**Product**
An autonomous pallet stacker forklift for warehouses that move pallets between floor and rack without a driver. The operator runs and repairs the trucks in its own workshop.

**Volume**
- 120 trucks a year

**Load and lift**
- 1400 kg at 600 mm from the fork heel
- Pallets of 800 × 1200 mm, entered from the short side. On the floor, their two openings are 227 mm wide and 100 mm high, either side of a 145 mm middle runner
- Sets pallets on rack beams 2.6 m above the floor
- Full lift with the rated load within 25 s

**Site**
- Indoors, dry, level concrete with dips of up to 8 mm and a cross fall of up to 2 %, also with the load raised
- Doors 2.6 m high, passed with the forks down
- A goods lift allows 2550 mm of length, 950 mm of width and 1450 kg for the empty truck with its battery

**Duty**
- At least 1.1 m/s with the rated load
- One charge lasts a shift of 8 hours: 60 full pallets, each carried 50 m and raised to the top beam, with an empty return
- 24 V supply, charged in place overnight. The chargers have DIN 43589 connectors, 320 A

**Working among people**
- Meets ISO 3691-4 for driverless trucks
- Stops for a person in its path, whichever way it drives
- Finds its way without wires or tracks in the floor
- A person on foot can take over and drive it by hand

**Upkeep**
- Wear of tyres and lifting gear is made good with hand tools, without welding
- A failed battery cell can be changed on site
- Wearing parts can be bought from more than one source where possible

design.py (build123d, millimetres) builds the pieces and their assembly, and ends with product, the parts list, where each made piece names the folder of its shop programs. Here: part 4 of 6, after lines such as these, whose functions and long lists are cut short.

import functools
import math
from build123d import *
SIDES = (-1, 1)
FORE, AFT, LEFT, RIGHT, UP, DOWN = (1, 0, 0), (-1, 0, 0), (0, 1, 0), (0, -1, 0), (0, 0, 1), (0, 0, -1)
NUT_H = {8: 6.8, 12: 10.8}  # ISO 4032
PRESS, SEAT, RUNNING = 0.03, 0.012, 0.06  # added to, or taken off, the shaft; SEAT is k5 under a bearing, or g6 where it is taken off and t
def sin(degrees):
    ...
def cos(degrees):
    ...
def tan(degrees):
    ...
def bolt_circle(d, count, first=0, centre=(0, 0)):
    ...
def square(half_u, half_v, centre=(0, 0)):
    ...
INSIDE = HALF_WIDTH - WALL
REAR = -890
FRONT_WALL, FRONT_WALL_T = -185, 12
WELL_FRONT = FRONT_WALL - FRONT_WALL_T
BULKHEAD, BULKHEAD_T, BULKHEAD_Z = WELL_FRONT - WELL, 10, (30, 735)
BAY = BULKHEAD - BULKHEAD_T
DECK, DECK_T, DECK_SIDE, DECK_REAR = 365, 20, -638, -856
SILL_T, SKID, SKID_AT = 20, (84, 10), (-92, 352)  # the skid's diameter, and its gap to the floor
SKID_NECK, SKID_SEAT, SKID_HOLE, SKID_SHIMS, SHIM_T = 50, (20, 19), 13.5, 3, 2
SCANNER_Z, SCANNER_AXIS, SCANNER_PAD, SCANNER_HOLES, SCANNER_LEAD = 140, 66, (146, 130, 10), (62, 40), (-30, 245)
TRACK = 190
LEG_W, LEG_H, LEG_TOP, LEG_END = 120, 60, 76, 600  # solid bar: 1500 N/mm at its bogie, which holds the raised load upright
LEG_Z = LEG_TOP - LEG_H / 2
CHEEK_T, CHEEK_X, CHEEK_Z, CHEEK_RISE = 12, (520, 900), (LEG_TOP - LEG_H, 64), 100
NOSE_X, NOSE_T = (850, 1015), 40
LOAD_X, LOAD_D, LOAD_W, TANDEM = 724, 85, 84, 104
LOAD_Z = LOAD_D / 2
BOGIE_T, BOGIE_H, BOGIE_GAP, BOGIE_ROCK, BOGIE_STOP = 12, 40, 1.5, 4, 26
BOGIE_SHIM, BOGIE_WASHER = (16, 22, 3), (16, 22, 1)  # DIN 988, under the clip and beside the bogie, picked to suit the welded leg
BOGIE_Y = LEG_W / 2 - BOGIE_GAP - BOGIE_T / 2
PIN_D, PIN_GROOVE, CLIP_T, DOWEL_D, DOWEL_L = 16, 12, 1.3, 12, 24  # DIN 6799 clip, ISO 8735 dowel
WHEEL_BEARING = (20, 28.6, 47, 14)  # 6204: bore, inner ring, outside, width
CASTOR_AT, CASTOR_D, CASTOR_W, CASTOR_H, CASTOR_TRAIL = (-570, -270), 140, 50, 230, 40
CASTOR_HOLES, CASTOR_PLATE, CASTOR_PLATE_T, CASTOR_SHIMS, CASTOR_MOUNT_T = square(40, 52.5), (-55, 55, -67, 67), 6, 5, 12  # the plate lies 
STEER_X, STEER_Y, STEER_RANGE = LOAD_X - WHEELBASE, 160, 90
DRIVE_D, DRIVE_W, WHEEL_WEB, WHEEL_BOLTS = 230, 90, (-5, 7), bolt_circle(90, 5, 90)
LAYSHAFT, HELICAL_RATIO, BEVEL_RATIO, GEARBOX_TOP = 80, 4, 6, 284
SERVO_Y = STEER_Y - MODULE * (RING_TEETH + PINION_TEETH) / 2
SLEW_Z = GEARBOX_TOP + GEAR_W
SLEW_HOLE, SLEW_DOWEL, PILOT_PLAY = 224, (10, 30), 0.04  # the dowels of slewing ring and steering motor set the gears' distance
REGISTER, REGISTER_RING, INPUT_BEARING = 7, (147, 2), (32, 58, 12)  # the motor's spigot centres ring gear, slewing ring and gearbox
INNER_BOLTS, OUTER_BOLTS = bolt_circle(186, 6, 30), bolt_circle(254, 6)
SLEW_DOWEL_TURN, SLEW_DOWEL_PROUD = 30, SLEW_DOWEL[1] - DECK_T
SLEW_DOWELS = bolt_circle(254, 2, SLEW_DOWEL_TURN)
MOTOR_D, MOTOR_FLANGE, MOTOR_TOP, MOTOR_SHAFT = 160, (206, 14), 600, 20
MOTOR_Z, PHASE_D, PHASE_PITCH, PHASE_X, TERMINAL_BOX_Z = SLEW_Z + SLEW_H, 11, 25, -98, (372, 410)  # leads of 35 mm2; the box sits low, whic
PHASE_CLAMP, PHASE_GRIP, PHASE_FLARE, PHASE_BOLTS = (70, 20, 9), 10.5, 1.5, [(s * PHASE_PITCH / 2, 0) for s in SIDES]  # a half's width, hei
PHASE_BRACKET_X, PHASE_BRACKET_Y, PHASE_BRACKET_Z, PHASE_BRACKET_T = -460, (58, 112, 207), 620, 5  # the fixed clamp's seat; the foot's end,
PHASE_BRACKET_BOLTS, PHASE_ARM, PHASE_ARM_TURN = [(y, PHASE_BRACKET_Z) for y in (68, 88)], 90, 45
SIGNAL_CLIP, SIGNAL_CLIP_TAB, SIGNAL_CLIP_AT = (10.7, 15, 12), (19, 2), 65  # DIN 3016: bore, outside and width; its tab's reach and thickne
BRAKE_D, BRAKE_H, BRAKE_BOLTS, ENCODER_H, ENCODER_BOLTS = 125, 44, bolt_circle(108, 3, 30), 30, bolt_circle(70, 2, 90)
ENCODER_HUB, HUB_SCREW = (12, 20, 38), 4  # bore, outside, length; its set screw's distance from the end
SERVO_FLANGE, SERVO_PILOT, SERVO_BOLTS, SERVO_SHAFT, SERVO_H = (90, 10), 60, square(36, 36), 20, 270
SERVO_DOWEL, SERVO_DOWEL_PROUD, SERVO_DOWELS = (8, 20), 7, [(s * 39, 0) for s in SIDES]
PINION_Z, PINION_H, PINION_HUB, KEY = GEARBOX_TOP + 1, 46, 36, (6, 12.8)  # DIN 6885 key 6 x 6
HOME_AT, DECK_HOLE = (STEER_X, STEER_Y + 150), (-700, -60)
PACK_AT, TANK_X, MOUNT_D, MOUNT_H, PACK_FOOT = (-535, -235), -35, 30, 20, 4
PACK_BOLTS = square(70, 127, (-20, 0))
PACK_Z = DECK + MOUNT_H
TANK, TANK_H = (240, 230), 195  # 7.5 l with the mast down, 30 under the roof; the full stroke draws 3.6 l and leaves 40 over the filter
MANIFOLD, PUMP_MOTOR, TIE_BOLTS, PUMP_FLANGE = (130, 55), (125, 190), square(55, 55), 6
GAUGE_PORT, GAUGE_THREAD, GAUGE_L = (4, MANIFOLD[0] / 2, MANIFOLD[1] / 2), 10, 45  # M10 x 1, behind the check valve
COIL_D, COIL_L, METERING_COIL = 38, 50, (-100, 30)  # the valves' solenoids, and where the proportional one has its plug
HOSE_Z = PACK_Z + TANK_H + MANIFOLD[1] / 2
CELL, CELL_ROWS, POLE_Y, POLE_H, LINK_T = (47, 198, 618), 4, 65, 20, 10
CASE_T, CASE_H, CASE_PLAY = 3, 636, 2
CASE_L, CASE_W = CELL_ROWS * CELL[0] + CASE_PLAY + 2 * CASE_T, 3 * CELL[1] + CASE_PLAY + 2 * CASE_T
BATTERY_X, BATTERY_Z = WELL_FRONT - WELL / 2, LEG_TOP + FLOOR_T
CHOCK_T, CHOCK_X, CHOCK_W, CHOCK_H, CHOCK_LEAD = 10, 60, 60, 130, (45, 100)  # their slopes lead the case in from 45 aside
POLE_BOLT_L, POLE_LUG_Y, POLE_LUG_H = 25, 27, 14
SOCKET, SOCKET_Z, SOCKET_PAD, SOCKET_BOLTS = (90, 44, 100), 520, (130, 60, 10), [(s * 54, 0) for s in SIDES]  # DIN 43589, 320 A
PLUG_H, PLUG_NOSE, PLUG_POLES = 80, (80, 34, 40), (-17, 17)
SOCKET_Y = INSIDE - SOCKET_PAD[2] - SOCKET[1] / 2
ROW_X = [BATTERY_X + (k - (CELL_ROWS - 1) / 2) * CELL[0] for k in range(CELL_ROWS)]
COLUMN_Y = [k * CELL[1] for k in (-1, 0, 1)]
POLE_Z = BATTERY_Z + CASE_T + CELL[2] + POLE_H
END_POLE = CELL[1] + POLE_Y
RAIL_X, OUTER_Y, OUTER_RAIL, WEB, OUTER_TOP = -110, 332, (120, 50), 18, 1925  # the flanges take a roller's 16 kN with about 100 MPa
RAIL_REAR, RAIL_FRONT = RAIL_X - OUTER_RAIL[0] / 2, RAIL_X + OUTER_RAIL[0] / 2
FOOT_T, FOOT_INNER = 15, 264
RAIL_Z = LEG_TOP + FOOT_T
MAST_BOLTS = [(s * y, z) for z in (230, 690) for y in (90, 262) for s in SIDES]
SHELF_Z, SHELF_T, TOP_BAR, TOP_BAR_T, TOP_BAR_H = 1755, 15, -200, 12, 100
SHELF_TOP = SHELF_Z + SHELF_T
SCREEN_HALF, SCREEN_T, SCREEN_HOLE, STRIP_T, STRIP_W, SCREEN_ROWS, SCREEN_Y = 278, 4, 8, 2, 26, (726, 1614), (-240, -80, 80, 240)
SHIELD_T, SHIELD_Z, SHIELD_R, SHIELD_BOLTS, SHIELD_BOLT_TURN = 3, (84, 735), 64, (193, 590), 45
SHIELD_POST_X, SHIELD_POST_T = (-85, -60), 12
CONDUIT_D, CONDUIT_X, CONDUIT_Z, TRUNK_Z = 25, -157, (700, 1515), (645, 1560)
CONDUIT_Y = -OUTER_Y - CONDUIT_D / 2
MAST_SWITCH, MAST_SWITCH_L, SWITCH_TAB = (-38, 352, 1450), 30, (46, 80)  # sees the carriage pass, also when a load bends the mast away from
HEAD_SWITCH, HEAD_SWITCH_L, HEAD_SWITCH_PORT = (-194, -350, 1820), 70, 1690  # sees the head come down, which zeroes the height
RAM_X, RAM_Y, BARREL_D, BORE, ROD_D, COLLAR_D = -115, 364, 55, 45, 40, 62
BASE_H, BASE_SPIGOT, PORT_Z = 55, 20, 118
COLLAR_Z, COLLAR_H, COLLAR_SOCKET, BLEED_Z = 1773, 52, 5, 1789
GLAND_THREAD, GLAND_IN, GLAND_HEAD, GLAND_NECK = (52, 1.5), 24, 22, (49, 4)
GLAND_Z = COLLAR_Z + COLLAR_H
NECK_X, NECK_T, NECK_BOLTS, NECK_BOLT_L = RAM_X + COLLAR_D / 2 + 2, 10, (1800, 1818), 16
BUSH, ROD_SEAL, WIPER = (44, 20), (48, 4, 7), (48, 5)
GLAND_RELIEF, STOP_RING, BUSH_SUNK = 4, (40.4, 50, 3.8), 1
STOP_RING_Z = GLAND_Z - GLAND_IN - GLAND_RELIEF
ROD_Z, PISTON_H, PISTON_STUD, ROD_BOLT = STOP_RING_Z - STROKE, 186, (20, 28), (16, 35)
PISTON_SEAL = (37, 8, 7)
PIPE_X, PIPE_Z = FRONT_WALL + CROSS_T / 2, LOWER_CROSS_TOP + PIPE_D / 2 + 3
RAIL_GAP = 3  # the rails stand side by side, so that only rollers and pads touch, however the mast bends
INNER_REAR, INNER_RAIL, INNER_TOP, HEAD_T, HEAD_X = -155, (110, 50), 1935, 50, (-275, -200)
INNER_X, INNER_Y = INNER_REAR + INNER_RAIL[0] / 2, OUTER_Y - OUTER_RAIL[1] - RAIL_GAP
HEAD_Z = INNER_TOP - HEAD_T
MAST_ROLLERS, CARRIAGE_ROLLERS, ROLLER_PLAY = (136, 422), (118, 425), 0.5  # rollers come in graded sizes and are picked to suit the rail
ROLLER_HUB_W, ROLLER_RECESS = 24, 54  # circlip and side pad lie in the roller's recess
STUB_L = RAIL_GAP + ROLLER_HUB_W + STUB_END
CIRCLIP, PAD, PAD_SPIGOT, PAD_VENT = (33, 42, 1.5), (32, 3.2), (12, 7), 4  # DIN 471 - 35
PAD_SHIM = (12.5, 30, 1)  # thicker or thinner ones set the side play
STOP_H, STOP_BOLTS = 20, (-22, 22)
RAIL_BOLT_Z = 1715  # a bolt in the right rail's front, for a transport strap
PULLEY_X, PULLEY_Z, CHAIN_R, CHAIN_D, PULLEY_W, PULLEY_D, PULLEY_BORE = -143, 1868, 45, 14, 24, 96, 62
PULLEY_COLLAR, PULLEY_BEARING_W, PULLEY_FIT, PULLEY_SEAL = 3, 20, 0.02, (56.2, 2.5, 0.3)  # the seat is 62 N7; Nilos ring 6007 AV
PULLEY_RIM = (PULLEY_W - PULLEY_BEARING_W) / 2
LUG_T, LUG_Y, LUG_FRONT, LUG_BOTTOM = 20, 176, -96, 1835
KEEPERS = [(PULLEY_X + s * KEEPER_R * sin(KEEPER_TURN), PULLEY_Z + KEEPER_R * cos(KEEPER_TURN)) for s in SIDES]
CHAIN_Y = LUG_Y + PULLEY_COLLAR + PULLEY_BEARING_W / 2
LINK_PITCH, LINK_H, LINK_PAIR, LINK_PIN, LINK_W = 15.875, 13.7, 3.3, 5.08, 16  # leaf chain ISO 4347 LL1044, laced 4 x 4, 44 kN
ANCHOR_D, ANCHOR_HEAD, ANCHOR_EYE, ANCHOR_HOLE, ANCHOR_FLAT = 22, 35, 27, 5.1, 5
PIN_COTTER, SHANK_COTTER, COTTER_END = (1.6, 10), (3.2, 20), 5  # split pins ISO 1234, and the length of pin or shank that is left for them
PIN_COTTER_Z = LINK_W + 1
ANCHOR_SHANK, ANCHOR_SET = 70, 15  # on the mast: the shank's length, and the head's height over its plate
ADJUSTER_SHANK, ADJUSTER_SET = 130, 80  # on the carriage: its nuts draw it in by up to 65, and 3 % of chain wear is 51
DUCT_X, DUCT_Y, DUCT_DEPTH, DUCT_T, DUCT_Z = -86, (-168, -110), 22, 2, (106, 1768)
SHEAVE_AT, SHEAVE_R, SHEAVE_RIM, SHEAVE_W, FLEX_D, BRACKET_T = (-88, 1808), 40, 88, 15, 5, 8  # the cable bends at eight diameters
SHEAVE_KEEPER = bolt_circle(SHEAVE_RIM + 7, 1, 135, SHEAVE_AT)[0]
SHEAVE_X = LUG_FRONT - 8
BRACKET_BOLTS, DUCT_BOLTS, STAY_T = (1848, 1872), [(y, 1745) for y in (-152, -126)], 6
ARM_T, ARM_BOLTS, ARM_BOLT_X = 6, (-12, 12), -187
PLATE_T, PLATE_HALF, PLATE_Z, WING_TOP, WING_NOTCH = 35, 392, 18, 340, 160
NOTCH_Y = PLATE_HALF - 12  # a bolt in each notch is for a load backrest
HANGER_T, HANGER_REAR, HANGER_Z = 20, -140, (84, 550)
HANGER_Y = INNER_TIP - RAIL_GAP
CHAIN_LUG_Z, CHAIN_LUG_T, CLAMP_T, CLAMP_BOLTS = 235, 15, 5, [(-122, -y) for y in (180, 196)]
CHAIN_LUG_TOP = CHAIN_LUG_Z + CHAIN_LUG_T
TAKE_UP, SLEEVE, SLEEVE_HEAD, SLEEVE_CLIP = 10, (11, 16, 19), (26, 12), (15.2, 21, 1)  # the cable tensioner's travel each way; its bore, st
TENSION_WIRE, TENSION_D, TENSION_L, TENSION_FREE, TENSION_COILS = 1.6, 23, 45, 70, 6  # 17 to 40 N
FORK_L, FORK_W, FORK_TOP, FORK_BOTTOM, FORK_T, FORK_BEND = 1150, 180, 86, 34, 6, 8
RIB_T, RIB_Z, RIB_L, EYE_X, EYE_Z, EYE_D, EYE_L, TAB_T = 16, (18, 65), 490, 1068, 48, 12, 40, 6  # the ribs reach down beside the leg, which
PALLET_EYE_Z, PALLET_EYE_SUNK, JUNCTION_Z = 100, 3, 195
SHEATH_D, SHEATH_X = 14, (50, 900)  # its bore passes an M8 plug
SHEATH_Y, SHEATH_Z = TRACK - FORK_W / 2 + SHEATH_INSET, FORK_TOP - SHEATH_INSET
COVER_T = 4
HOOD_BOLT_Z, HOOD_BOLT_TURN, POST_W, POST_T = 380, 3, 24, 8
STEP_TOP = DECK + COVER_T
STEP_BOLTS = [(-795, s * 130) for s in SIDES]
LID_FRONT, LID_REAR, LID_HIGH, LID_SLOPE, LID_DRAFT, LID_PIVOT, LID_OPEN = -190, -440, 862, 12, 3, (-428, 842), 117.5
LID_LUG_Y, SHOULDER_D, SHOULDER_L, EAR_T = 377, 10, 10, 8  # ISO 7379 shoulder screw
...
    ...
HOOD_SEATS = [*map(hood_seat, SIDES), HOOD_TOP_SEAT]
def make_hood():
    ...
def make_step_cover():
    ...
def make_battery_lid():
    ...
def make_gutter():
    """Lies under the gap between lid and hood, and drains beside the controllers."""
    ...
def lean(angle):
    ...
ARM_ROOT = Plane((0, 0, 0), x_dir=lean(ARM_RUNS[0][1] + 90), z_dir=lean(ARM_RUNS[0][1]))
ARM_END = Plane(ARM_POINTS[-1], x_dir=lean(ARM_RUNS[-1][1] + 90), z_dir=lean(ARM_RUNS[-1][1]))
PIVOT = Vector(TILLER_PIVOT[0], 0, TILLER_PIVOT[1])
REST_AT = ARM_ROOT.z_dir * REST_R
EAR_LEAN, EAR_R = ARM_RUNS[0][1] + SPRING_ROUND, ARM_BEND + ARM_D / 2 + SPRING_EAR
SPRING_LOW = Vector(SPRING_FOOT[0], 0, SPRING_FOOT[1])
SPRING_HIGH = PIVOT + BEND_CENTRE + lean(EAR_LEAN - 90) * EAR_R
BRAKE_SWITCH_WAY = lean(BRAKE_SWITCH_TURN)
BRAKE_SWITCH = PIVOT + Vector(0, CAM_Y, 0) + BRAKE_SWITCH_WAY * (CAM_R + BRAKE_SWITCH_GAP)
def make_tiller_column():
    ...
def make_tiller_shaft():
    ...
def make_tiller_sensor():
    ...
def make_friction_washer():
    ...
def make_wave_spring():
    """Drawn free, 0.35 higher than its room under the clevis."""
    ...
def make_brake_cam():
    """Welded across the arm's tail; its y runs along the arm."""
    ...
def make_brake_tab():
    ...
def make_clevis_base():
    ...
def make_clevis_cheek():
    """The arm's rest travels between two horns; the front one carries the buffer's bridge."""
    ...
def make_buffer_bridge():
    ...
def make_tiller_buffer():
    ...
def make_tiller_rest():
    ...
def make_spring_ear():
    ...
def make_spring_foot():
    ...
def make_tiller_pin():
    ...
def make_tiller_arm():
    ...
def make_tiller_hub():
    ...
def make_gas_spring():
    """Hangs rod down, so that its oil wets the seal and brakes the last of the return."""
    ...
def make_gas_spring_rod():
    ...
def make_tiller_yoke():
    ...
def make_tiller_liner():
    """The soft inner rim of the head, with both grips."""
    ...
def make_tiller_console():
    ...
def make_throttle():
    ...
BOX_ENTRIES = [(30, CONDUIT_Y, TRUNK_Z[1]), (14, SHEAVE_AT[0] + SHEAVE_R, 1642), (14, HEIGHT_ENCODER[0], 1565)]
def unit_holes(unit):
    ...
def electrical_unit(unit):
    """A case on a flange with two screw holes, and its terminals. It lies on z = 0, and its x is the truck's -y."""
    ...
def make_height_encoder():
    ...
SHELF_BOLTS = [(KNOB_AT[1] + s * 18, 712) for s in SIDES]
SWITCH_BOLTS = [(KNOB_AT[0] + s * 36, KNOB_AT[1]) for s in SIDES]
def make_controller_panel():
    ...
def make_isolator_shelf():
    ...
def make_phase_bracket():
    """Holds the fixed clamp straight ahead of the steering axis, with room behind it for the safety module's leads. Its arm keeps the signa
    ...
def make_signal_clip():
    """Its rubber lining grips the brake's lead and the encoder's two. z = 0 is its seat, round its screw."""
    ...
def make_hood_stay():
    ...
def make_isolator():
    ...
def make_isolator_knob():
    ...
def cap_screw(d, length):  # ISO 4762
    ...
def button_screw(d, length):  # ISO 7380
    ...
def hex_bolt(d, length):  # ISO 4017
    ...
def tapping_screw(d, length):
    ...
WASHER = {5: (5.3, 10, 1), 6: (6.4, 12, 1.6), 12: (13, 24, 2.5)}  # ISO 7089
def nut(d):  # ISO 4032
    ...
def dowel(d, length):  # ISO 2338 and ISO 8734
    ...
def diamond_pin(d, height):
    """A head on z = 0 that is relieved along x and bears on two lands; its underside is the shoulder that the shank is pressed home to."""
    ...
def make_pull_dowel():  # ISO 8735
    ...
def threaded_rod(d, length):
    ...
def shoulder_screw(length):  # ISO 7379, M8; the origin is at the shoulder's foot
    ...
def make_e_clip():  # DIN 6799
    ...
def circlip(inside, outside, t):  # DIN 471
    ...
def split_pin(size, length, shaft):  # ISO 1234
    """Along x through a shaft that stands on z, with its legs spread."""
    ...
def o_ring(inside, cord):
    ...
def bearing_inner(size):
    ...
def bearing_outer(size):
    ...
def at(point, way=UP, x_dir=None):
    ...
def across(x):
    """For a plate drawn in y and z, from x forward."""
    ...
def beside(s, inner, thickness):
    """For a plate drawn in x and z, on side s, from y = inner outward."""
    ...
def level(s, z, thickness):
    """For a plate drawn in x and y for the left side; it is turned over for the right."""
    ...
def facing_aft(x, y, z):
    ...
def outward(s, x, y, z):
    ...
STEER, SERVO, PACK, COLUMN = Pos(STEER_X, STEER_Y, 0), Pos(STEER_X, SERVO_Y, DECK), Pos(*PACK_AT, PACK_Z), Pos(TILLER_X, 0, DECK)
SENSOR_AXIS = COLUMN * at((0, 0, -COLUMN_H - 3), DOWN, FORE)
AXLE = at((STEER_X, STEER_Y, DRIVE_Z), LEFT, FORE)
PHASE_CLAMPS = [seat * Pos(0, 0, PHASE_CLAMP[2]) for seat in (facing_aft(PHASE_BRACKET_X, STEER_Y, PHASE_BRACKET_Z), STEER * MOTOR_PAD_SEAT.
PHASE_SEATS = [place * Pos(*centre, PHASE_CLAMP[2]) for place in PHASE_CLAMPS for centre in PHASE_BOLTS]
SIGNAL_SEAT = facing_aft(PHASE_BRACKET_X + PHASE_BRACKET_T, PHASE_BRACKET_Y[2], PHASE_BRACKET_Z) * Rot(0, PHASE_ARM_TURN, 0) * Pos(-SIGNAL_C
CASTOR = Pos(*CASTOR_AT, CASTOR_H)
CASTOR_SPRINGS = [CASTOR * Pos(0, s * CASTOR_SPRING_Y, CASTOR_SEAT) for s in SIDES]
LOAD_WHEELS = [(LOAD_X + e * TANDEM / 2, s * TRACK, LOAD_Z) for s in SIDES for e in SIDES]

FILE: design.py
WHEEL_SEATS = [at((x, y + (LOAD_W / 2 - WHEEL_BEARING[3] if e > 0 else -LOAD_W / 2), z), LEFT) for x, y, z in LOAD_WHEELS for e in SIDES]
LEG_SIDES = [(s, e) for s in SIDES for e in SIDES]
RAMS = [Pos(RAM_X, s * RAM_Y, 0) for s in SIDES]
MAST_STUBS = [outward(s, RAIL_X, INNER_Y, z) for s in SIDES for z in MAST_ROLLERS]
CARRIAGE_STUBS = [outward(s, INNER_X, HANGER_Y, z) for s in SIDES for z in CARRIAGE_ROLLERS]
PULLEY_STUBS = [outward(s, PULLEY_X, LUG_Y, PULLEY_Z) for s in SIDES]
STUBS = MAST_STUBS + CARRIAGE_STUBS

ON_COLLAR, ON_PULLEY_COLLAR = Pos(0, 0, RAIL_GAP), Pos(0, 0, PULLEY_COLLAR)
TENSIONER = Vector(SHEAVE_X, SHEAVE_AT[0] - SHEAVE_R, CHAIN_LUG_TOP)
CABLE_GLANDS = [Vector(SHEAVE_X, SHEAVE_AT[0] + SHEAVE_R, SHELF_Z - ARM_T), TENSIONER - Vector(0, 0, TENSION_L + SLEEVE_HEAD[1])]
ANCHOR_SEATS = [(PULLEY_X + e * CHAIN_R, s * CHAIN_Y, z) for e, z in zip(SIDES, (SHELF_TOP, CHAIN_LUG_TOP)) for s in SIDES]
ANCHORS = [(x, y, z + (ANCHOR_SET if k < 2 else ADJUSTER_SET)) for k, (x, y, z) in enumerate(ANCHOR_SEATS)]
ANCHOR_PINS = [at((x, y, z + ANCHOR_EYE), (0, -y, 0), FORE) * Pos(0, 0, -LINK_W / 2) for x, y, z in ANCHORS]
FORKS = [Pos(0, s * TRACK, 0) for s in SIDES]
POLES = [(x, y + s * POLE_Y) for x in ROW_X for y in COLUMN_Y for s in SIDES]
TILLER = Pos(PIVOT)
BUFFER_SEAT = TILLER * ARM_ROOT.location * at((BRIDGE_U, 0, BUFFER_R), AFT, LEFT)
HEAD = TILLER * ARM_END.location
WINGS = [HEAD * at((0, s * (CONSOLE[1] / 2 + WING_GAP), GRIP_Z), (0, s, 0), (-s, 0, 0)) for s in SIDES]
KEY_SEATS = [HEAD * at((CONSOLE[0] / 2, y, z), FORE) for y, z in KEYS]
LIDAR_AT = Pos(LIDAR_X, 0, LIDAR_Z)
PANEL_FACE, BOX_FACE = BAY - PANEL_T, BOX_X - BOX_T - PANEL_T
PANEL_DEVICES = [(at((STOP_AT[0], -BOX_HALF - 1, STOP_AT[1]), RIGHT), BOX_T + 1), (at((SOUNDER_AT[0], -BOX_HALF, SOUNDER_AT[1]), RIGHT), BOX_T),
                 (Pos(*BEACON_AT, BOX_Z[1]), BOX_LID_T), (Pos(*AERIAL_AT, BOX_Z[1]), BOX_LID_T), (outward(1, STOP_AT[0], BOX_HALF + 1, STOP_AT[1]), BOX_T + 1),
                 *((outward(1, STOP_AT[0], BOX_HALF, z), BOX_T) for z in (KEY_SWITCH_Z, RESET_Z)), (facing_aft(BOX_REAR, 0, DISPLAY_Z), BOX_T)]
SPRING_WAY = (SPRING_HIGH - SPRING_LOW).normalized()
SPRING_SIDE = Vector(LEFT).cross(SPRING_WAY)
EYE_SIDE = Vector(0, -SHOULDER_L / 2, 0)
SCANNER_X = REAR - SCANNER_PAD[2]
HOME_FACE, HOME_L = GEARBOX_TOP + 2, 90
SENSOR_SEATS = [Pos(*HOME_AT, DECK), *(place * at((EYE_X + TAB_T, 0, EYE_Z), FORE) for place in FORKS), at((-PLATE_T, 0, PALLET_EYE_Z), AFT), at((RAIL_FRONT, *MAST_SWITCH[1:]), FORE),
                at(PIVOT + Vector(0, CAM_Y, 0) + BRAKE_SWITCH_WAY * (BRAKE_TAB_R + BRAKE_TAB_T), BRAKE_SWITCH_WAY), Pos(*HEAD_SWITCH[:2], SHELF_TOP)]
VALVE_PLUG = (PACK_AT[0] - 30, PACK_AT[1] + MANIFOLD[0] / 2 + COIL_L + LUG_L, HOSE_Z)
METERING_PLUG = (PACK_AT[0] + METERING_COIL[0], PACK_AT[1] + METERING_COIL[1] + COIL_D / 2 + LUG_L, HOSE_Z)
GAUGE_PLUG = (PACK_AT[0] + GAUGE_PORT[0], PACK_AT[1] + GAUGE_PORT[1] + GAUGE_L, HOSE_Z)
SCANNER_PLUG = (SCANNER_X - 45, SCANNER_LEAD[0], SCANNER_Z + 76 + LUG_L)
TILLER_PLUG = (TILLER_X + COLUMN_D / 2 + LUG_L, 0, DECK - COLUMN_H - 10)
FIXED_BEND = 3.5  # in diameters, of leads that lie still
PHASE_CROWN, PHASE_KNEE, PHASE_KNEE_LEAN = 775, 560, 14  # the top of the loops that follow the steering, and where they bow away from the motor
SIGNAL_CROWN, SIGNAL_WAYS = 733, bolt_circle(5.8, 3, 10)  # the top of the signal loops, and their places in the clip
TRUNKS = [(5, 0, 0), (6, 6.5, 0), (6, -6.5, 0), (5, 0, -6), (5, 0, 6)]  # diameter and place in the bundle of plus, safety link, CAN link, negative and key lead
DECK_WAYS, SHAFT_WAYS, HEEL_LEAD = square(6, 6, DECK_HOLE), [(TILLER_X, y) for y in (2.5, -3.5)], (125.5, 71)  # where leads pass deck, tiller shaft and carriage plate
HEAD_SWITCH_TAIL = Vector(HEAD_SWITCH) - Vector(0, 0, HEAD_SWITCH_L + 5)
FLEX_PORT, HEIGHT_PORT = ((BOX_FACE, y, z) for _, y, z in BOX_ENTRIES[1:])
ENCODER_FOOT = HEIGHT_ENCODER[1] - HEIGHT_ENCODER[3] / 2 - LUG_L


def mounted(name):
    face, unit = (PANEL_FACE, BAY_UNITS[name]) if name in BAY_UNITS else (BOX_FACE, BOX_UNITS[name])
    return facing_aft(face, *unit[:2]) * electrical_unit(unit)


def hub_screw(inside, outside, length):
    return at((0, outside / 2, length - HUB_SCREW), LEFT) * threaded_rod(4, 4)


def cable(d, finish, *legs):
    """Each leg is a body and the corners that it carries; the corners are rounded."""
    owners, corners = zip(*((body, Vector(c)) for body, *points in legs for c in points))
    ways = [(b - a).normalized() for a, b in zip(corners, corners[1:])]
    through = [(owners[0], corners[0], ways[0])]
    for body, corner, a, b in zip(owners[1:], corners[1:], ways, ways[1:]):
        half, r = a.get_angle(b) / 2, FIXED_BEND * d
        if half < 1:
            through.append((body, corner, a))
        else:
            inward, steps = (b - a * a.dot(b)).normalized(), math.ceil(half / 23)
            for turn in (2 * half * k / steps for k in range(steps + 1)):
                through.append((body, corner + a * r * (sin(turn) - tan(half)) + inward * r * (1 - cos(turn)), a * cos(turn) + inward * sin(turn)))
    through.append((owners[-1], corners[-1], ways[-1]))
    return {"d": d, "finish": finish, "through": [[body, list(point), list(way)] for body, point, way in through]}


def outlet(point, way, straight, body="chassis"):
    """Where a cable leaves a part, and how far it runs straight from there."""
    return body, Vector(point), Vector(point) + Vector(way) * straight


def terminal(name, k, straight):
    face, unit, body = (-PLATE_T, JUNCTION, "carriage") if name == "Junction box" else (PANEL_FACE, BAY_UNITS[name], "chassis") if name in BAY_UNITS else (BOX_FACE, BOX_UNITS[name], "chassis")
    y, z, _, h, depth, terminals = unit
    offset, edge, _ = terminals[k]
    return outlet((face - depth / 2, y + offset, z + edge * (h / 2 + LUG_L)), (0, 0, edge), straight, body)


def motor_terminal(x, y, z):
    return Vector(STEER_X + x, STEER_Y + y, z + LUG_L), UP


def pole(row, straight):
    return outlet((ROW_X[row], POLE_LUG_Y - END_POLE, POLE_Z + POLE_LUG_H), UP, straight)


def plug_terminal(k, straight):
    return outlet((BATTERY_X + PLUG_POLES[k], SOCKET_Y, SOCKET_Z + SOCKET[2] + PLUG_H + LUG_L), UP, straight)


def socket_terminal(k, straight):
    return outlet((BATTERY_X + PLUG_POLES[k], SOCKET_Y, SOCKET_Z - LUG_L), DOWN, straight)


def isolator_terminal(s, straight):
    return outlet((KNOB_AT[0], KNOB_AT[1] + s * (28 + LUG_L), SWITCH_Z + 35), (0, s, 0), straight)


def pump_terminal(s, straight):
    return outlet((PACK_AT[0] + s * 18, PACK_AT[1] + PUMP_MOTOR[0] / 2 + LUG_L, PACK_Z + TANK_H + MANIFOLD[1] + PUMP_MOTOR[1] - 55), LEFT, straight)


def servo_terminal(s, straight):
    return outlet((STEER_X, SERVO_Y + s * 14, DECK + SERVO_H + LUG_L), UP, straight)


def board_plug(k, straight):
    u, v = BOARD_PLUGS[k - 1]
    return outlet((BOX_FACE - SPACER_H - BOARD[2] - 7, BOARD_AT[0] - u, BOARD_AT[1] + v), AFT, straight)


def device_tail(k, straight, aside=0):
    place, sheet = PANEL_DEVICES[k]
    plane = Plane(place).offset(-sheet - 30)
    return outlet(plane.origin + plane.x_dir * aside, -plane.z_dir, straight)


def lead(d, finish, start, end, *corners):
    return cable(d, finish, start, (end[0], *corners, end[2], end[1]))


def steered_lead(d, finish, on_motor, crown, hold, end, *corners):
    """From its points and directions on the motor in a free loop, which nothing holds at its crown, down into its hold on the chassis. From there on it lies still."""
    rest = lead(d, finish, hold, end, *corners)
    rear, front = (Vector(point.X, point.Y, crown) for point in (on_motor[-1][0], hold[1]))
    over = [((rear + front) / 2, (front - rear).normalized()), (front - Vector(0, 0, (front - rear).length / 2), DOWN)]
    loop = [[body, list(point), list(way)] for body, points in (("drive unit", on_motor), ("chassis", over)) for point, way in points]
    return {**rest, "through": loop + rest["through"]}


if __name__ == "__main__":
    wheel_inner, wheel_outer = bearing_inner(WHEEL_BEARING), bearing_outer(WHEEL_BEARING)
    roller_inner, stub, side_pad, cell, pole_bolt, e_clip = roller_inner_ring(ROLLER_HUB_W), make_stub(), make_side_pad(), make_cell(), make_pole_bolt(), make_e_clip()
    assembly = Compound(children=[
        # Chassis
        across(WELL_FRONT) * make_front_wall(),  # Front wall-1
        make_right_wall(),  # Right wall-1
        make_left_wall(),  # Left wall-1
        across(FRONT_WALL) * make_wall_band(),  # Wall band-1
        across(BAY) * make_bulkhead(),  # Bulkhead-1
        Pos(BATTERY_X, 0, LEG_TOP) * make_battery_floor(),  # Battery floor-1
        *[at((BATTERY_X + e * CHOCK_X, s * (CASE_W / 2 + 1), BATTERY_Z), (s, 0, 0), (0, s, 0)) * make_battery_chock() for s in SIDES for e in SIDES],  # Battery chock
        at((BATTERY_X, INSIDE, SOCKET_Z + SOCKET[2] / 2), RIGHT, FORE) * make_socket_pad(),  # Socket pad-1
        Pos(0, 0, DECK - DECK_T) * make_drive_deck(),  # Drive deck-1
        CASTOR * Pos(0, 0, CASTOR_SHIMS * SHIM_T) * make_castor_mount(),  # Castor mount-1
        *[level(s, LEG_TOP - SILL_T, SILL_T) * make_sill() for s in SIDES],  # Sill
        *[Pos(SKID_AT[0], s * SKID_AT[1], SKID[1]) * make_skid() for s in SIDES],  # Skid
        *[Pos(SKID_AT[0], s * SKID_AT[1], LEG_TOP - SILL_T - (k + 1) * SHIM_T) * make_skid_shim() for k in range(SKID_SHIMS) for s in SIDES],  # Skid shim
        *[at((SKID_AT[0], s * SKID_AT[1], SKID[1] + SKID_SEAT[1]), DOWN) * cap_screw(12, 40) for s in SIDES],  # Skid screw
        facing_aft(REAR, 0, SCANNER_Z) * make_scanner_pad(),  # Scanner pad-1
        *[beside(s, LID_LUG_Y - EAR_T, EAR_T) * make_lid_lug() for s in SIDES],  # Lid lug
        *[beside(s, INSIDE - EAR_T, EAR_T) * make_lid_rest() for s in SIDES],  # Lid rest
        *[hood_seat(s).offset(-POST_T - 0.03).location * make_hood_post() for s in SIDES],  # Hood post
        # Legs, load wheels and castor
        *[at((BULKHEAD, s * TRACK, LEG_Z), FORE, LEFT) * make_leg() for s in SIDES],  # Leg
        *[FORKS[s > 0] * beside(e, LEG_W / 2, CHEEK_T) * make_leg_cheek() for s, e in LEG_SIDES],  # Leg cheek
        *[place * Pos(0, 0, CHEEK_Z[1] - NOSE_T) * make_leg_nose() for place in FORKS],  # Leg nose
        *[Pos(LOAD_X, s * TRACK, LOAD_Z) * beside(e, BOGIE_Y - BOGIE_T / 2, BOGIE_T) * make_bogie_plate() for s, e in LEG_SIDES],  # Bogie plate
        *[outward(s, LOAD_X, TRACK + LEG_W / 2 + CHEEK_T, LOAD_Z) * Rot(180, 0, 0) * make_bogie_pin() for s in SIDES],  # Bogie pin
        *[outward(s, LOAD_X, TRACK - LEG_W / 2 - CHEEK_T - BOGIE_SHIM[2], LOAD_Z) * ring(*BOGIE_SHIM) for s in SIDES],  # Bogie shim
        *[FORKS[s > 0] * outward(e, LOAD_X, LEG_W / 2 - BOGIE_WASHER[2], LOAD_Z) * ring(*BOGIE_WASHER) for s, e in LEG_SIDES],  # Bogie washer
        *[outward(s, LOAD_X, TRACK - LEG_W / 2 - CHEEK_T - BOGIE_SHIM[2] - 0.32 - CLIP_T, LOAD_Z) * e_clip for s in SIDES],  # Bogie clip
        *[FORKS[s > 0] * outward(e, LOAD_X + BOGIE_STOP, LEG_W / 2 + CHEEK_T - DOWEL_L, LOAD_Z) * make_pull_dowel() for s, e in LEG_SIDES],  # Bogie stop
        *[at(centre, LEFT) * make_load_axle() for centre in LOAD_WHEELS],  # Load axle
        *[Pos(x, y + e * BOGIE_Y, z + (PIN_D - RUNNING) / 2 + 6) * threaded_rod(4, 6) for x, y, z in LOAD_WHEELS for e in SIDES],  # Axle set screw
        *[at(centre, LEFT) * make_load_wheel() for centre in LOAD_WHEELS],  # Load wheel
        *[at(centre, LEFT) * Pos(0, 0, WHEEL_BEARING[3] - LOAD_W / 2) * make_axle_sleeve() for centre in LOAD_WHEELS],  # Axle sleeve
        *[at((x, y + e * LOAD_W / 2, z), (0, e, 0)) * make_axle_washer() for x, y, z in LOAD_WHEELS for e in SIDES],  # Axle washer
        *[place * wheel_inner for place in WHEEL_SEATS],  # Wheel bearing inner
        *[place * wheel_outer for place in WHEEL_SEATS],  # Wheel bearing outer
        *[CASTOR * Pos(0, 0, k * SHIM_T) * make_castor_shim() for k in range(CASTOR_SHIMS)],  # Castor shim
        CASTOR * make_castor_plate(),  # Castor plate-1
        CASTOR * make_castor_fork(),  # Castor fork-1
        CASTOR * make_castor_arm(),  # Castor arm-1
        *[place * make_castor_spring() for place in CASTOR_SPRINGS],  # Castor spring
        at((CASTOR_AT[0] + CASTOR_TRAIL, CASTOR_AT[1], CASTOR_D / 2), LEFT) * make_castor_wheel(),  # Castor wheel-1
        *[CASTOR * at((x, y, -CASTOR_PLATE_T), DOWN) * cap_screw(10, 30) for x, y in CASTOR_HOLES],  # Castor bolt
        # Drive unit and steering
        AXLE * make_drive_wheel(),  # Drive wheel-1
        *[AXLE * at((x, y, WHEEL_WEB[0]), DOWN) * hex_bolt(12, 25) for x, y in WHEEL_BOLTS],  # Wheel bolt
        STEER * make_gearbox_housing(),  # Gearbox housing-1
        AXLE * make_wheel_shaft(),  # Wheel shaft-1
        AXLE * Pos(0, 0, 32) * ring(45.06, 85, 21),  # Hub bearing-1
        AXLE * Pos(0, 0, 114) * ring(30.06, 62, 17),  # Tail bearing-1
        STEER * Pos(0, LAYSHAFT, 0) * make_layshaft(),  # Layshaft-1
        STEER * Pos(0, LAYSHAFT, 192) * ring(25.06, 52, 44),  # Layshaft bearing-1
        STEER * make_input_pinion(),  # Input pinion-1
        STEER * Pos(0, 0, GEARBOX_TOP - REGISTER - INPUT_BEARING[2]) * ring(INPUT_BEARING[0] + RUNNING, *INPUT_BEARING[1:]),  # Input bearing-1
        STEER * Pos(0, 0, GEARBOX_TOP - REGISTER + 4) * o_ring(*REGISTER_RING),  # Motor O-ring-1
        STEER * make_traction_motor(),  # Traction motor-1
        STEER * make_traction_rotor(),  # Traction rotor-1
        STEER * Pos(0, 0, MOTOR_TOP) * make_brake(),  # Brake-1
        STEER * Pos(0, 0, MOTOR_TOP) * make_brake_disc(),  # Brake disc-1
        *[STEER * Pos(x, y, MOTOR_TOP + BRAKE_H) * cap_screw(6, 55) for x, y in BRAKE_BOLTS],  # Brake screw
        STEER * Pos(0, 0, MOTOR_TOP + BRAKE_H) * make_motor_encoder(),  # Motor encoder-1
        STEER * Pos(0, 0, MOTOR_TOP + BRAKE_H) * sensor_hub(*ENCODER_HUB),  # Encoder hub-1
        STEER * Pos(0, 0, MOTOR_TOP + BRAKE_H) * hub_screw(*ENCODER_HUB),  # Hub screw-1
        *[STEER * Pos(x, y, MOTOR_TOP + BRAKE_H + 2) * cap_screw(4, 10) for x, y in ENCODER_BOLTS],  # Encoder screw
        STEER * Pos(0, 0, GEARBOX_TOP) * make_ring_gear(),  # Ring gear-1
        STEER * Pos(0, 0, SLEW_Z) * make_slewing_inner_ring(),  # Slewing inner ring-1
        STEER * Pos(0, 0, SLEW_Z) * make_slewing_outer_ring(),  # Slewing outer ring-1
        *[STEER * Pos(x, y, MOTOR_Z + MOTOR_FLANGE[1]) * cap_screw(10, 90) for x, y in INNER_BOLTS],  # Motor screw
        *[STEER * Pos(x, y, DECK) * cap_screw(10, 40) for x, y in OUTER_BOLTS],  # Slewing screw
        STEER * at((*SLEW_DOWELS[0], DECK), DOWN) * dowel(*SLEW_DOWEL),  # Slewing dowel-1
        STEER * at((*SLEW_DOWELS[1], DECK - DECK_T), DOWN, (cos(SLEW_DOWEL_TURN), sin(SLEW_DOWEL_TURN), 0)) * diamond_pin(SLEW_DOWEL[0], SLEW_DOWEL_PROUD),  # Slewing diamond pin-1
        SERVO * at((*SERVO_DOWELS[0], SERVO_DOWEL_PROUD), DOWN) * dowel(*SERVO_DOWEL),  # Gearmotor dowel-1
        SERVO * Pos(*SERVO_DOWELS[1]) * diamond_pin(SERVO_DOWEL[0], SERVO_DOWEL_PROUD),  # Gearmotor diamond pin-1
        SERVO * make_steering_gearmotor(),  # Steering gearmotor-1
        SERVO * Rot(0, 0, 90) * make_steering_shaft(),  # Steering shaft-1
        *[SERVO * Pos(x, y, SERVO_FLANGE[1]) * cap_screw(6, 25) for x, y in SERVO_BOLTS],  # Gearmotor screw
        Pos(STEER_X, SERVO_Y, PINION_Z) * Rot(0, 0, 90) * make_steering_pinion(),  # Steering pinion-1
        at((STEER_X, SERVO_Y, PINION_Z), DOWN) * make_pinion_washer(),  # Pinion washer-1
        at((STEER_X, SERVO_Y, PINION_Z - 4), DOWN) * cap_screw(6, 20),  # Pinion screw-1
        at((*HOME_AT, HOME_FACE), DOWN) * barrel_sensor(HOME_L),  # Home sensor-1
        # Power pack and controllers
        *[PACK * Pos(x, y, -MOUNT_H) * make_rubber_mount() for x, y in PACK_BOLTS],  # Rubber mount
        PACK * make_oil_tank(),  # Oil tank-1
        PACK * Pos(0, 0, TANK_H) * make_pump_manifold(),  # Pump manifold-1
        PACK * Pos(0, 0, TANK_H) * at(GAUGE_PORT, LEFT) * make_pressure_sensor(),  # Pressure sensor-1
        PACK * Pos(0, 0, TANK_H + MANIFOLD[1]) * make_pump_motor(),  # Pump motor-1
        *[PACK * Pos(x, y, TANK_H + MANIFOLD[1] + PUMP_FLANGE) * cap_screw(6, 70) for x, y in TIE_BOLTS],  # Pump screw
        *[PACK * Pos(x, y, PACK_FOOT) * cap_screw(8, 12) for x, y in PACK_BOLTS],  # Pack screw
        across(PANEL_FACE) * make_controller_panel(),  # Controller panel-1
        *[facing_aft(PANEL_FACE, y, z) * cap_screw(6, 12) for y, z in PANEL_BOLTS],  # Panel screw
        mounted("Safety contactor"),  # Safety contactor-1
        mounted("Safety drive module"),  # Safety drive module-1
        mounted("Main fuse"),  # Main fuse-1
        mounted("Contactor"),  # Contactor-1
        mounted("Horn"),  # Horn-1
        mounted("Steering controller"),  # Steering controller-1
        mounted("Pump controller"),  # Pump controller-1
        mounted("Traction controller"),  # Traction controller-1

        mounted("Vehicle controller"),  # Vehicle controller-1
        mounted("Key relay"),  # Key relay-1
        mounted("Negative block"),  # Negative block-1
        *[facing_aft(PANEL_FACE - EAR_FLANGE, y, z) * cap_screw(5, 10) for unit in BAY_UNITS.values() for y, z in unit_holes(unit)],  # Controller screw
        make_phase_bracket(),  # Phase bracket-1
        *[facing_aft(PANEL_FACE - PHASE_BRACKET_T, y, z) * cap_screw(5, 10) for y, z in PHASE_BRACKET_BOLTS],  # Phase bracket screw
        *[place * Rot(turn, 0, 0) * Pos(0, 0, -PHASE_CLAMP[2]) * make_phase_clamp() for place in PHASE_CLAMPS for turn in (0, 180)],  # Phase clamp
        *[place * ring(*WASHER[5]) for place in PHASE_SEATS],  # Phase clamp washer
        *[place * Pos(0, 0, WASHER[5][2]) * cap_screw(5, 25) for place in PHASE_SEATS],  # Phase clamp screw with thread lock
        SIGNAL_SEAT * make_signal_clip(),  # Signal clip-1
        SIGNAL_SEAT * Pos(0, 0, SIGNAL_CLIP_TAB[1]) * cap_screw(5, 10),  # Signal clip screw with thread lock-1
        make_isolator_shelf(),  # Isolator shelf-1
        beside(1, KNOB_AT[1] - HOOD_STAY_T / 2, HOOD_STAY_T) * make_hood_stay(),  # Hood stay-1
        *[facing_aft(PANEL_FACE - SWITCH_SHELF_T, y, z) * cap_screw(5, 10) for y, z in SHELF_BOLTS],  # Shelf screw
        Pos(*KNOB_AT, SWITCH_Z) * make_isolator(),  # Isolator-1
        *[Pos(x, y, SWITCH_Z + EAR_FLANGE) * cap_screw(5, 10) for x, y in SWITCH_BOLTS],  # Isolator screw
        Pos(*KNOB_AT, KNOB_Z) * make_isolator_knob(),  # Isolator knob-1
        # Battery
        Pos(BATTERY_X, 0, BATTERY_Z) * make_case_bottom(),  # Case bottom-1
        *[Pos(BATTERY_X, 0, BATTERY_Z) * across(s * (CASE_L - CASE_T) / 2 - CASE_T / 2) * make_case_side() for s in SIDES],  # Case side
        *[Pos(BATTERY_X, 0, BATTERY_Z) * beside(s, CASE_W / 2 - CASE_T, CASE_T) * make_case_end() for s in SIDES],  # Case end
        *[Pos(x, y, BATTERY_Z + CASE_T) * cell for x in ROW_X for y in COLUMN_Y],  # Cell
        *[Pos(x, s * CELL[1] / 2, POLE_Z) * Rot(0, 0, 90) * cell_link(CELL[1] - 2 * POLE_Y) for x in ROW_X for s in SIDES],  # Long link
        *[Pos(x + CELL[0] / 2, (-1) ** k * END_POLE, POLE_Z) * cell_link(CELL[0]) for k, x in enumerate(ROW_X[:-1])],  # Short link
        *[Pos(x, -END_POLE, POLE_Z) * make_pole_lug() for x in (ROW_X[0], ROW_X[-1])],  # Pole lug
        *[Pos(x, y, POLE_Z + LINK_T) * pole_bolt for x, y in POLES],  # Pole bolt
        Pos(BATTERY_X, SOCKET_Y, SOCKET_Z) * make_battery_socket(),  # Battery socket-1
        Pos(BATTERY_X, SOCKET_Y, SOCKET_Z + SOCKET[2]) * make_battery_plug(),  # Battery plug-1
        *[at((BATTERY_X + x, INSIDE - SOCKET_PAD[2] - EAR_FLANGE, SOCKET_Z + SOCKET[2] / 2), RIGHT) * cap_screw(6, 12) for x, _ in SOCKET_BOLTS],  # Socket screw
        # Outer mast
        *[Pos(RAIL_X, s * OUTER_Y, RAIL_Z) * Rot(0, 0, 90 + s * 90) * make_outer_rail() for s in SIDES],  # Outer rail
        *[level(s, LEG_TOP, FOOT_T) * make_mast_foot() for s in SIDES],  # Mast foot
        across(FRONT_WALL) * make_lower_crossmember(),  # Lower crossmember-1
        across(FRONT_WALL) * make_middle_crossmember(),  # Middle crossmember-1
        across(RAIL_REAR - POST_T) * make_screen_bar(),  # Screen bar-1
        Pos(0, 0, SHELF_Z) * make_mast_shelf(),  # Mast shelf-1
        across(BOX_X) * make_top_bar(),  # Top bar-1
        *[level(s, z - SHIELD_POST_T / 2, SHIELD_POST_T) * make_shield_post() for s in SIDES for z in SHIELD_BOLTS],  # Shield post
        Pos(CONDUIT_X, CONDUIT_Y, CONDUIT_Z[0]) * make_conduit(),  # Conduit-1
        across(RAIL_FRONT - TAB_T) * make_switch_tab(),  # Switch tab-1
        at(MAST_SWITCH, FORE) * barrel_sensor(MAST_SWITCH_L),  # Mast switch-1
        Pos(HEAD_SWITCH) * barrel_sensor(HEAD_SWITCH_L),  # Head switch-1
        *[Rot(0, 0, 90 - s * 90) * across(NECK_X if s > 0 else -NECK_X - NECK_T) * make_neck_bracket() for s in SIDES],  # Neck bracket
        *[at((RAM_X + COLLAR_D / 2 + NECK_BOLT_L, s * RAM_Y, z), FORE) * hex_bolt(8, NECK_BOLT_L) for s in SIDES for z in NECK_BOLTS],  # Neck bolt
        *[at((RAIL_REAR, y, z), FORE) * ring(*WASHER[12]) for y, z in MAST_BOLTS],  # Mast washer
        *[at((RAIL_REAR + WASHER[12][2], y, z), FORE) * hex_bolt(12, 30) for y, z in MAST_BOLTS],  # Mast bolt
        make_right_shield(),  # Right shield-1
        make_left_shield(),  # Left shield-1
        *[shield_seat(s, z).location * button_screw(6, 12) for s in SIDES for z in SHIELD_BOLTS],  # Shield screw
        across(RAIL_REAR) * make_screen(),  # Screen-1
        *[Pos(0, 0, z) * across(RAIL_REAR + SCREEN_T) * make_screen_strip() for z in SCREEN_ROWS],  # Screen strip
        *[at((RAIL_REAR + SCREEN_T + STRIP_T, y, z), FORE) * button_screw(6, 16) for y in SCREEN_Y for z in SCREEN_ROWS],  # Screen screw
        Pos(0, SHEAVE_AT[0] + SHEAVE_R, SHELF_Z - ARM_T) * make_cable_arm(),  # Cable arm-1
        *[at((ARM_BOLT_X, SHEAVE_AT[0] + SHEAVE_R + y, SHELF_Z - ARM_T), DOWN) * cap_screw(6, 16) for y in ARM_BOLTS],  # Arm screw
        at((TOP_BAR, *HEIGHT_ENCODER[:2]), FORE, LEFT) * make_height_encoder(),  # Height encoder-1
        *[at((TOP_BAR + EAR_FLANGE, y, z), FORE) * cap_screw(5, 10) for y, z in unit_holes(HEIGHT_ENCODER)],  # Height encoder screw
        # Cylinders and pipes
        *[ram * Pos(0, 0, RAIL_Z) * make_cylinder_base() for ram in RAMS],  # Cylinder base
        *[ram * Pos(0, 0, RAIL_Z + BASE_H) * make_cylinder_tube() for ram in RAMS],  # Cylinder tube
        *[ram * Pos(0, 0, COLLAR_Z) * Rot(0, 0, 90 + s * 90) * make_cylinder_collar() for s, ram in zip(SIDES, RAMS)],  # Cylinder collar
        *[outward(s, RAM_X, RAM_Y + COLLAR_D / 2, BLEED_Z) * make_bleed_valve() for s in SIDES],  # Bleed valve
        *[outward(s, RAM_X, RAM_Y + BARREL_D / 2 + 8, SHELF_Z + SHELF_T / 2) * threaded_rod(8, 8) for s in SIDES],  # Cylinder set screw
        *[ram * Pos(0, 0, GLAND_Z) * make_gland() for ram in RAMS],  # Gland
        *[ram * Pos(0, 0, GLAND_Z - GLAND_IN + BUSH_SUNK) * ring(ROD_D + RUNNING, *BUSH) for ram in RAMS],  # Guide bush
        *[ram * Pos(0, 0, STOP_RING_Z) * make_stop_ring() for ram in RAMS],  # Stop ring
        *[ram * Pos(0, 0, GLAND_Z + ROD_SEAL[1] + 0.35) * ring(ROD_D - 1.2, ROD_SEAL[0], ROD_SEAL[2] - 0.7) for ram in RAMS],  # Rod seal
        *[ram * Pos(0, 0, GLAND_Z + GLAND_HEAD - WIPER[1]) * ring(ROD_D - 1.2, WIPER[0], WIPER[1] + 2) for ram in RAMS],  # Wiper
        *[ram * Pos(0, 0, GLAND_Z - GLAND_NECK[1] / 2) * o_ring(GLAND_NECK[0], 3) for ram in RAMS],  # Gland O-ring
        *[ram * Pos(0, 0, ROD_Z) * make_plunger() for ram in RAMS],  # Plunger
        *[ram * Pos(0, 0, ROD_Z) * make_piston() for ram in RAMS],  # Piston
        *[ram * Pos(0, 0, ROD_Z - PISTON_H + PISTON_SEAL[1] + 0.35) * ring(PISTON_SEAL[0], BORE + 1.2, PISTON_SEAL[2] - 0.7) for ram in RAMS],  # Piston seal
        *[ram * Pos(0, 0, INNER_TOP) * hex_bolt(16, 80) for ram in RAMS],  # Plunger bolt
        *[Pos(PIPE_X, s * RAM_Y, PORT_Z) * make_burst_valve() for s in SIDES],  # Burst valve
        Pos(PIPE_X, -RAM_Y, PIPE_Z) * make_flow_valve(),  # Flow valve-1
        Pos(PIPE_X, RAM_Y, PIPE_Z) * make_cross_pipe(),  # Cross pipe-1
        Pos(PIPE_X, -RAM_Y, PIPE_Z - PIPE_DROP) * make_drop_pipe(),  # Drop pipe-1
        # Inner mast
        Pos(INNER_X, -INNER_Y, RAIL_Z) * make_inner_rail(),  # Inner rail-1
        Pos(INNER_X, INNER_Y, RAIL_Z) * Rot(0, 0, 180) * make_left_inner_rail(),  # Left inner rail-1
        Pos(0, 0, HEAD_Z) * make_mast_head(),  # Mast head-1
        across(INNER_REAR) * make_mast_tie(),  # Mast tie-1
        *[beside(s, LUG_Y - LUG_T, LUG_T) * make_pulley_lug() for s in SIDES],  # Pulley lug
        *[Pos(INNER_X, 0, INNER_TOP - STOP_H) * beside(s, INNER_Y - WEB - LUG_T, LUG_T) * make_roller_stop() for s in SIDES],  # Roller stop
        *[at((INNER_X + x, s * (INNER_Y - WEB - LUG_T), INNER_TOP - STOP_H / 2), (0, -s, 0)) * hex_bolt(8, 35) for s in SIDES for x in STOP_BOLTS],  # Stop bolt
        at((INNER_REAR + INNER_RAIL[0], WEB / 2 - INNER_Y, RAIL_BOLT_Z), FORE, UP) * hex_bolt(10, 16),  # Rail bolt-1
        *[place * stub for place in STUBS],  # Stub
        *[place * make_pulley_stub() for place in PULLEY_STUBS],  # Pulley stub
        *[place * ON_COLLAR * roller_inner for place in MAST_STUBS],  # Mast roller inner
        *[place * ON_COLLAR * roller(OUTER_RAIL) for place in MAST_STUBS],  # Mast roller
        *[place * ON_COLLAR * roller_inner for place in CARRIAGE_STUBS],  # Carriage roller inner
        *[place * ON_COLLAR * roller(INNER_RAIL) for place in CARRIAGE_STUBS],  # Carriage roller
        *[place * ON_PULLEY_COLLAR * roller_inner_ring(PULLEY_BEARING_W) for place in PULLEY_STUBS],  # Pulley bearing inner
        *[place * ON_PULLEY_COLLAR * roller_outer_ring(PULLEY_BORE, PULLEY_BEARING_W) for place in PULLEY_STUBS],  # Pulley bearing outer
        *[place * ON_PULLEY_COLLAR * Pos(0, 0, -PULLEY_RIM) * make_chain_pulley() for place in PULLEY_STUBS],  # Chain pulley
        *[place * ON_PULLEY_COLLAR * at((0, 0, z), way) * make_pulley_seal() for z, way in ((0, DOWN), (PULLEY_BEARING_W, UP)) for place in PULLEY_STUBS],  # Pulley seal
        *[place * ON_COLLAR * Pos(0, 0, ROLLER_HUB_W) * circlip(*CIRCLIP) for place in STUBS],  # Stub circlip
        *[place * ON_PULLEY_COLLAR * Pos(0, 0, PULLEY_BEARING_W + PULLEY_SEAL[2]) * circlip(*CIRCLIP) for place in PULLEY_STUBS],  # Pulley circlip
        *[at((x, s * (LUG_Y - LUG_T), z), (0, -s, 0)) * hex_bolt(8, 45) for s in SIDES for x, z in KEEPERS],  # Chain keeper
        *[place * Pos(0, 0, STUB_L) * ring(*PAD_SHIM) for place in STUBS],  # Pad shim
        *[place * Pos(0, 0, STUB_L + PAD_SHIM[2]) * side_pad for place in STUBS],  # Side pad
        *[Pos(point) * make_chain_anchor() for point in ANCHORS[:2]],  # Chain anchor
        *[Pos(point) * make_chain_adjuster() for point in ANCHORS[2:]],  # Chain adjuster
        *[Pos(x, y, z - drop) * nut(12) for x, y, z in ANCHOR_SEATS for drop in (0, SHELF_T + NUT_H[12], SHELF_T + 2 * NUT_H[12])],  # Anchor nut
        *[place * make_anchor_pin() for place in ANCHOR_PINS],  # Anchor pin
        *[place * Pos(0, 0, PIN_COTTER_Z) * split_pin(*PIN_COTTER, LINK_PIN) for place in ANCHOR_PINS],  # Pin cotter
        *[at((x, y, z + COTTER_END - (ANCHOR_SHANK if k < 2 else ADJUSTER_SHANK)), UP, (0, y, 0)) * split_pin(*SHANK_COTTER, 12) for k, (x, y, z) in enumerate(ANCHORS)],  # Shank cotter
        *[at((x, y, z + ANCHOR_EYE), RIGHT, FORE) * make_end_link() for x, y, z in ANCHORS],  # End link
        make_cable_duct(),  # Cable duct-1
        Pos(0, 0, DUCT_Z[0] - STAY_T) * make_duct_stay(),  # Duct stay-1
        across(LUG_FRONT) * make_sheave_bracket(),  # Sheave bracket-1
        *[at((LUG_FRONT + BRACKET_T, LUG_T / 2 - LUG_Y, z), FORE) * cap_screw(6, 20) for z in BRACKET_BOLTS],  # Bracket screw
        *[at((DUCT_X, y, z), FORE) * button_screw(5, 10) for y, z in DUCT_BOLTS],  # Duct screw
        at((SHEAVE_X, *SHEAVE_AT), AFT) * make_cable_sheave(),  # Cable sheave-1
        at((LUG_FRONT, *SHEAVE_AT), AFT) * shoulder_screw(SHEAVE_W + 1),  # Sheave screw-1
        at((LUG_FRONT + BRACKET_T, *SHEAVE_KEEPER), FORE) * cap_screw(5, 25),  # Cable keeper-1
        # Carriage and forks
        across(-PLATE_T) * make_carriage_plate(),  # Carriage plate-1
        *[outward(s, -PLATE_T / 2, NOTCH_Y, WING_NOTCH) * hex_bolt(10, 16) for s in SIDES],  # Wing bolt
        *[beside(s, HANGER_Y - HANGER_T, HANGER_T) * make_roller_hanger() for s in SIDES],  # Roller hanger
        *[level(s, CHAIN_LUG_Z, CHAIN_LUG_T) * make_chain_lug() for s in SIDES],  # Chain lug
        Pos(0, 0, CHAIN_LUG_TOP) * make_cable_clamp(),  # Cable clamp-1
        *[Pos(x, y, CHAIN_LUG_TOP + CLAMP_T) * cap_screw(5, 12) for x, y in CLAMP_BOLTS],  # Clamp screw
        Pos(TENSIONER) * make_tension_sleeve(),  # Tension sleeve-1
        Pos(TENSIONER) * Pos(0, 0, -TENSION_L) * make_tension_spring(),  # Tension spring-1
        Pos(TENSIONER) * Pos(0, 0, CLAMP_T + TAKE_UP) * circlip(*SLEEVE_CLIP),  # Sleeve circlip-1
        *[at(point, DOWN) * make_cable_gland() for point in CABLE_GLANDS],  # Cable gland
        *[place * make_fork() for place in FORKS],  # Fork
        *[FORKS[s > 0] * beside(e, FORK_W / 2 - FORK_T - RIB_T, RIB_T) * make_fork_rib() for s, e in LEG_SIDES],  # Fork rib
        *[at((SHEATH_X[0], s * SHEATH_Y, SHEATH_Z), FORE) * make_fork_sheath() for s in SIDES],  # Fork sheath
        *[place * make_tip_rim() for place in FORKS],  # Tip rim
        *[place * TIP_PLANE.location * make_tip_plate() for place in FORKS],  # Tip plate
        *[place * across(EYE_X) * make_eye_tab() for place in FORKS],  # Eye tab
        *[place * at((EYE_X + EYE_L - 10, 0, EYE_Z), FORE) * barrel_sensor(EYE_L) for place in FORKS],  # Fork tip sensor
        at((-PALLET_EYE_SUNK, 0, PALLET_EYE_Z), FORE) * barrel_sensor(EYE_L),  # Pallet sensor-1
        *[place * make_sensor_nut() for place in SENSOR_SEATS],  # Sensor nut
        facing_aft(-PLATE_T, *JUNCTION[:2]) * electrical_unit(JUNCTION),  # Junction box-1
        *[facing_aft(-PLATE_T - EAR_FLANGE, y, z) * cap_screw(5, 12) for y, z in unit_holes(JUNCTION)],  # Junction screw
        # Covers
        make_step_cover(),  # Step cover-1
        *[Pos(x, y, STEP_TOP) * ring(*WASHER[6]) for x, y in STEP_BOLTS],  # Step washer
        *[Pos(x, y, STEP_TOP + WASHER[6][2]) * button_screw(6, 16) for x, y in STEP_BOLTS],  # Step screw
        make_hood(),  # Hood-1
        *[seat.offset(COVER_T).location * ring(*WASHER[6]) for seat in HOOD_SEATS],  # Hood washer
        *[seat.offset(COVER_T + WASHER[6][2]).location * button_screw(6, 16) for seat in HOOD_SEATS],  # Hood screw
        make_battery_lid(),  # Battery lid-1
        make_gutter(),  # Gutter-1
        *[facing_aft(BAY - GUTTER_T, y, z) * cap_screw(5, 10) for y, z in GUTTER_BOLTS],  # Gutter screw
        *[outward(s, LID_PIVOT[0], LID_LUG_Y, LID_PIVOT[1]) * shoulder_screw(SHOULDER_L) for s in SIDES],  # Lid pivot
        # Tiller
        COLUMN * make_tiller_column(),  # Tiller column-1
        *[COLUMN * at((x, y, -DECK_T - COLUMN_FLANGE[1]), DOWN) * cap_screw(6, 25) for x, y in COLUMN_BOLTS],  # Column screw
        *[COLUMN * Pos(0, 0, z) * bearing_inner(COLUMN_BEARING) for z in (-COLUMN_BEARING[3], -COLUMN_H)],  # Column bearing inner
        *[COLUMN * Pos(0, 0, z) * bearing_outer(COLUMN_BEARING) for z in (-COLUMN_BEARING[3], -COLUMN_H)],  # Column bearing outer

        COLUMN * make_tiller_shaft(),  # Tiller shaft-1
        COLUMN * Pos(0, 0, -COLUMN_H - SHAFT_CLIP[2]) * circlip(*SHAFT_CLIP),  # Shaft circlip-1
        COLUMN * Pos(0, 0, -COLUMN_H) * make_tiller_sensor(),  # Tiller sensor-1
        SENSOR_AXIS * sensor_hub(*SENSOR_HUB),  # Sensor hub-1
        SENSOR_AXIS * hub_screw(*SENSOR_HUB),  # Hub screw-2
        COLUMN * at((0, (COLUMN_D - 0.1) / 2 + 6, 6 - COLUMN_H), LEFT) * threaded_rod(4, 6),  # Sensor set screw-1
        *[Pos(x, y, DECK - DECK_T) * dowel(SWING_STOP_D, 2 * DECK_T) for x, y in SWING_STOPS],  # Swing stop
        Pos(0, 0, CLEVIS_Z) * make_clevis_base(),  # Clevis base-1
        COLUMN * make_friction_washer(),  # Friction washer-1
        COLUMN * Pos(0, 0, FRICTION_WASHER[2]) * make_wave_spring(),  # Wave spring-1
        make_brake_tab(),  # Brake tab-1
        at(BRAKE_SWITCH, -BRAKE_SWITCH_WAY) * barrel_sensor(BRAKE_SWITCH_L),  # Brake switch-1
        *[beside(s, CLEVIS_HALF - CLEVIS_T, CLEVIS_T) * make_clevis_cheek() for s in SIDES],  # Clevis cheek
        beside(-1, SHOULDER_L / 2, EAR_T) * make_spring_foot(),  # Spring foot-1
        BUFFER_SEAT * Pos(0, 0, -BRIDGE_T) * make_buffer_bridge(),  # Buffer bridge-1
        BUFFER_SEAT * make_tiller_buffer(),  # Tiller buffer-1
        TILLER * make_tiller_arm(),  # Tiller arm-1
        TILLER * ARM_ROOT.location * beside(1, CAM_Y - CAM_T / 2, CAM_T) * make_brake_cam(),  # Brake cam-1
        at(PIVOT, LEFT) * make_tiller_hub(),  # Tiller hub-1
        at(PIVOT + REST_AT, LEFT) * make_tiller_rest(),  # Tiller rest-1
        *[outward(s, PIVOT.X, CLEVIS_HALF - CLEVIS_T - 0.3 - HUB_BUSH[1], PIVOT.Z) * ring(PIN_D, *HUB_BUSH) for s in SIDES],  # Hub bush
        at(PIVOT - Vector(0, CLEVIS_HALF, 0), LEFT) * make_tiller_pin(),  # Tiller pin-1
        at(PIVOT + Vector(0, CLEVIS_HALF + 0.32, 0), LEFT, DOWN) * e_clip,  # Tiller clip-1
        at(SPRING_HIGH + EYE_SIDE, RIGHT, lean(EAR_LEAN)) * make_spring_ear(),  # Spring ear-1
        at(SPRING_HIGH, -SPRING_WAY, SPRING_SIDE) * make_gas_spring(),  # Gas spring-1
        at(SPRING_LOW, -SPRING_WAY, SPRING_SIDE) * make_gas_spring_rod(),  # Gas spring rod-1
        *[at(eye + EYE_SIDE, LEFT) * shoulder_screw(SHOULDER_L) for eye in (SPRING_LOW, SPRING_HIGH)],  # Spring pivot
        HEAD * make_tiller_yoke(),  # Tiller yoke-1
        *[HEAD * at((-ARM_D / 2, y, z), AFT) * button_screw(6, 16) for y, z in TENON_BOLTS],  # Yoke screw
        HEAD * make_tiller_liner(),  # Tiller liner-1
        HEAD * make_tiller_console(),  # Tiller console-1
        *[HEAD * Pos(x, y, CONSOLE_Z[0] + 5) * cap_screw(5, 16) for x, y in CONSOLE_BOLTS],  # Console screw
        HEAD * Pos(0, 0, GRIP_Z) * make_throttle(),  # Throttle-1
        *[HEAD * Pos(s * THROTTLE_BOLT[0], s * THROTTLE_BOLT[1], GRIP_Z - 15) * tapping_screw(2.9, 9.5) for s in SIDES],  # Throttle screw
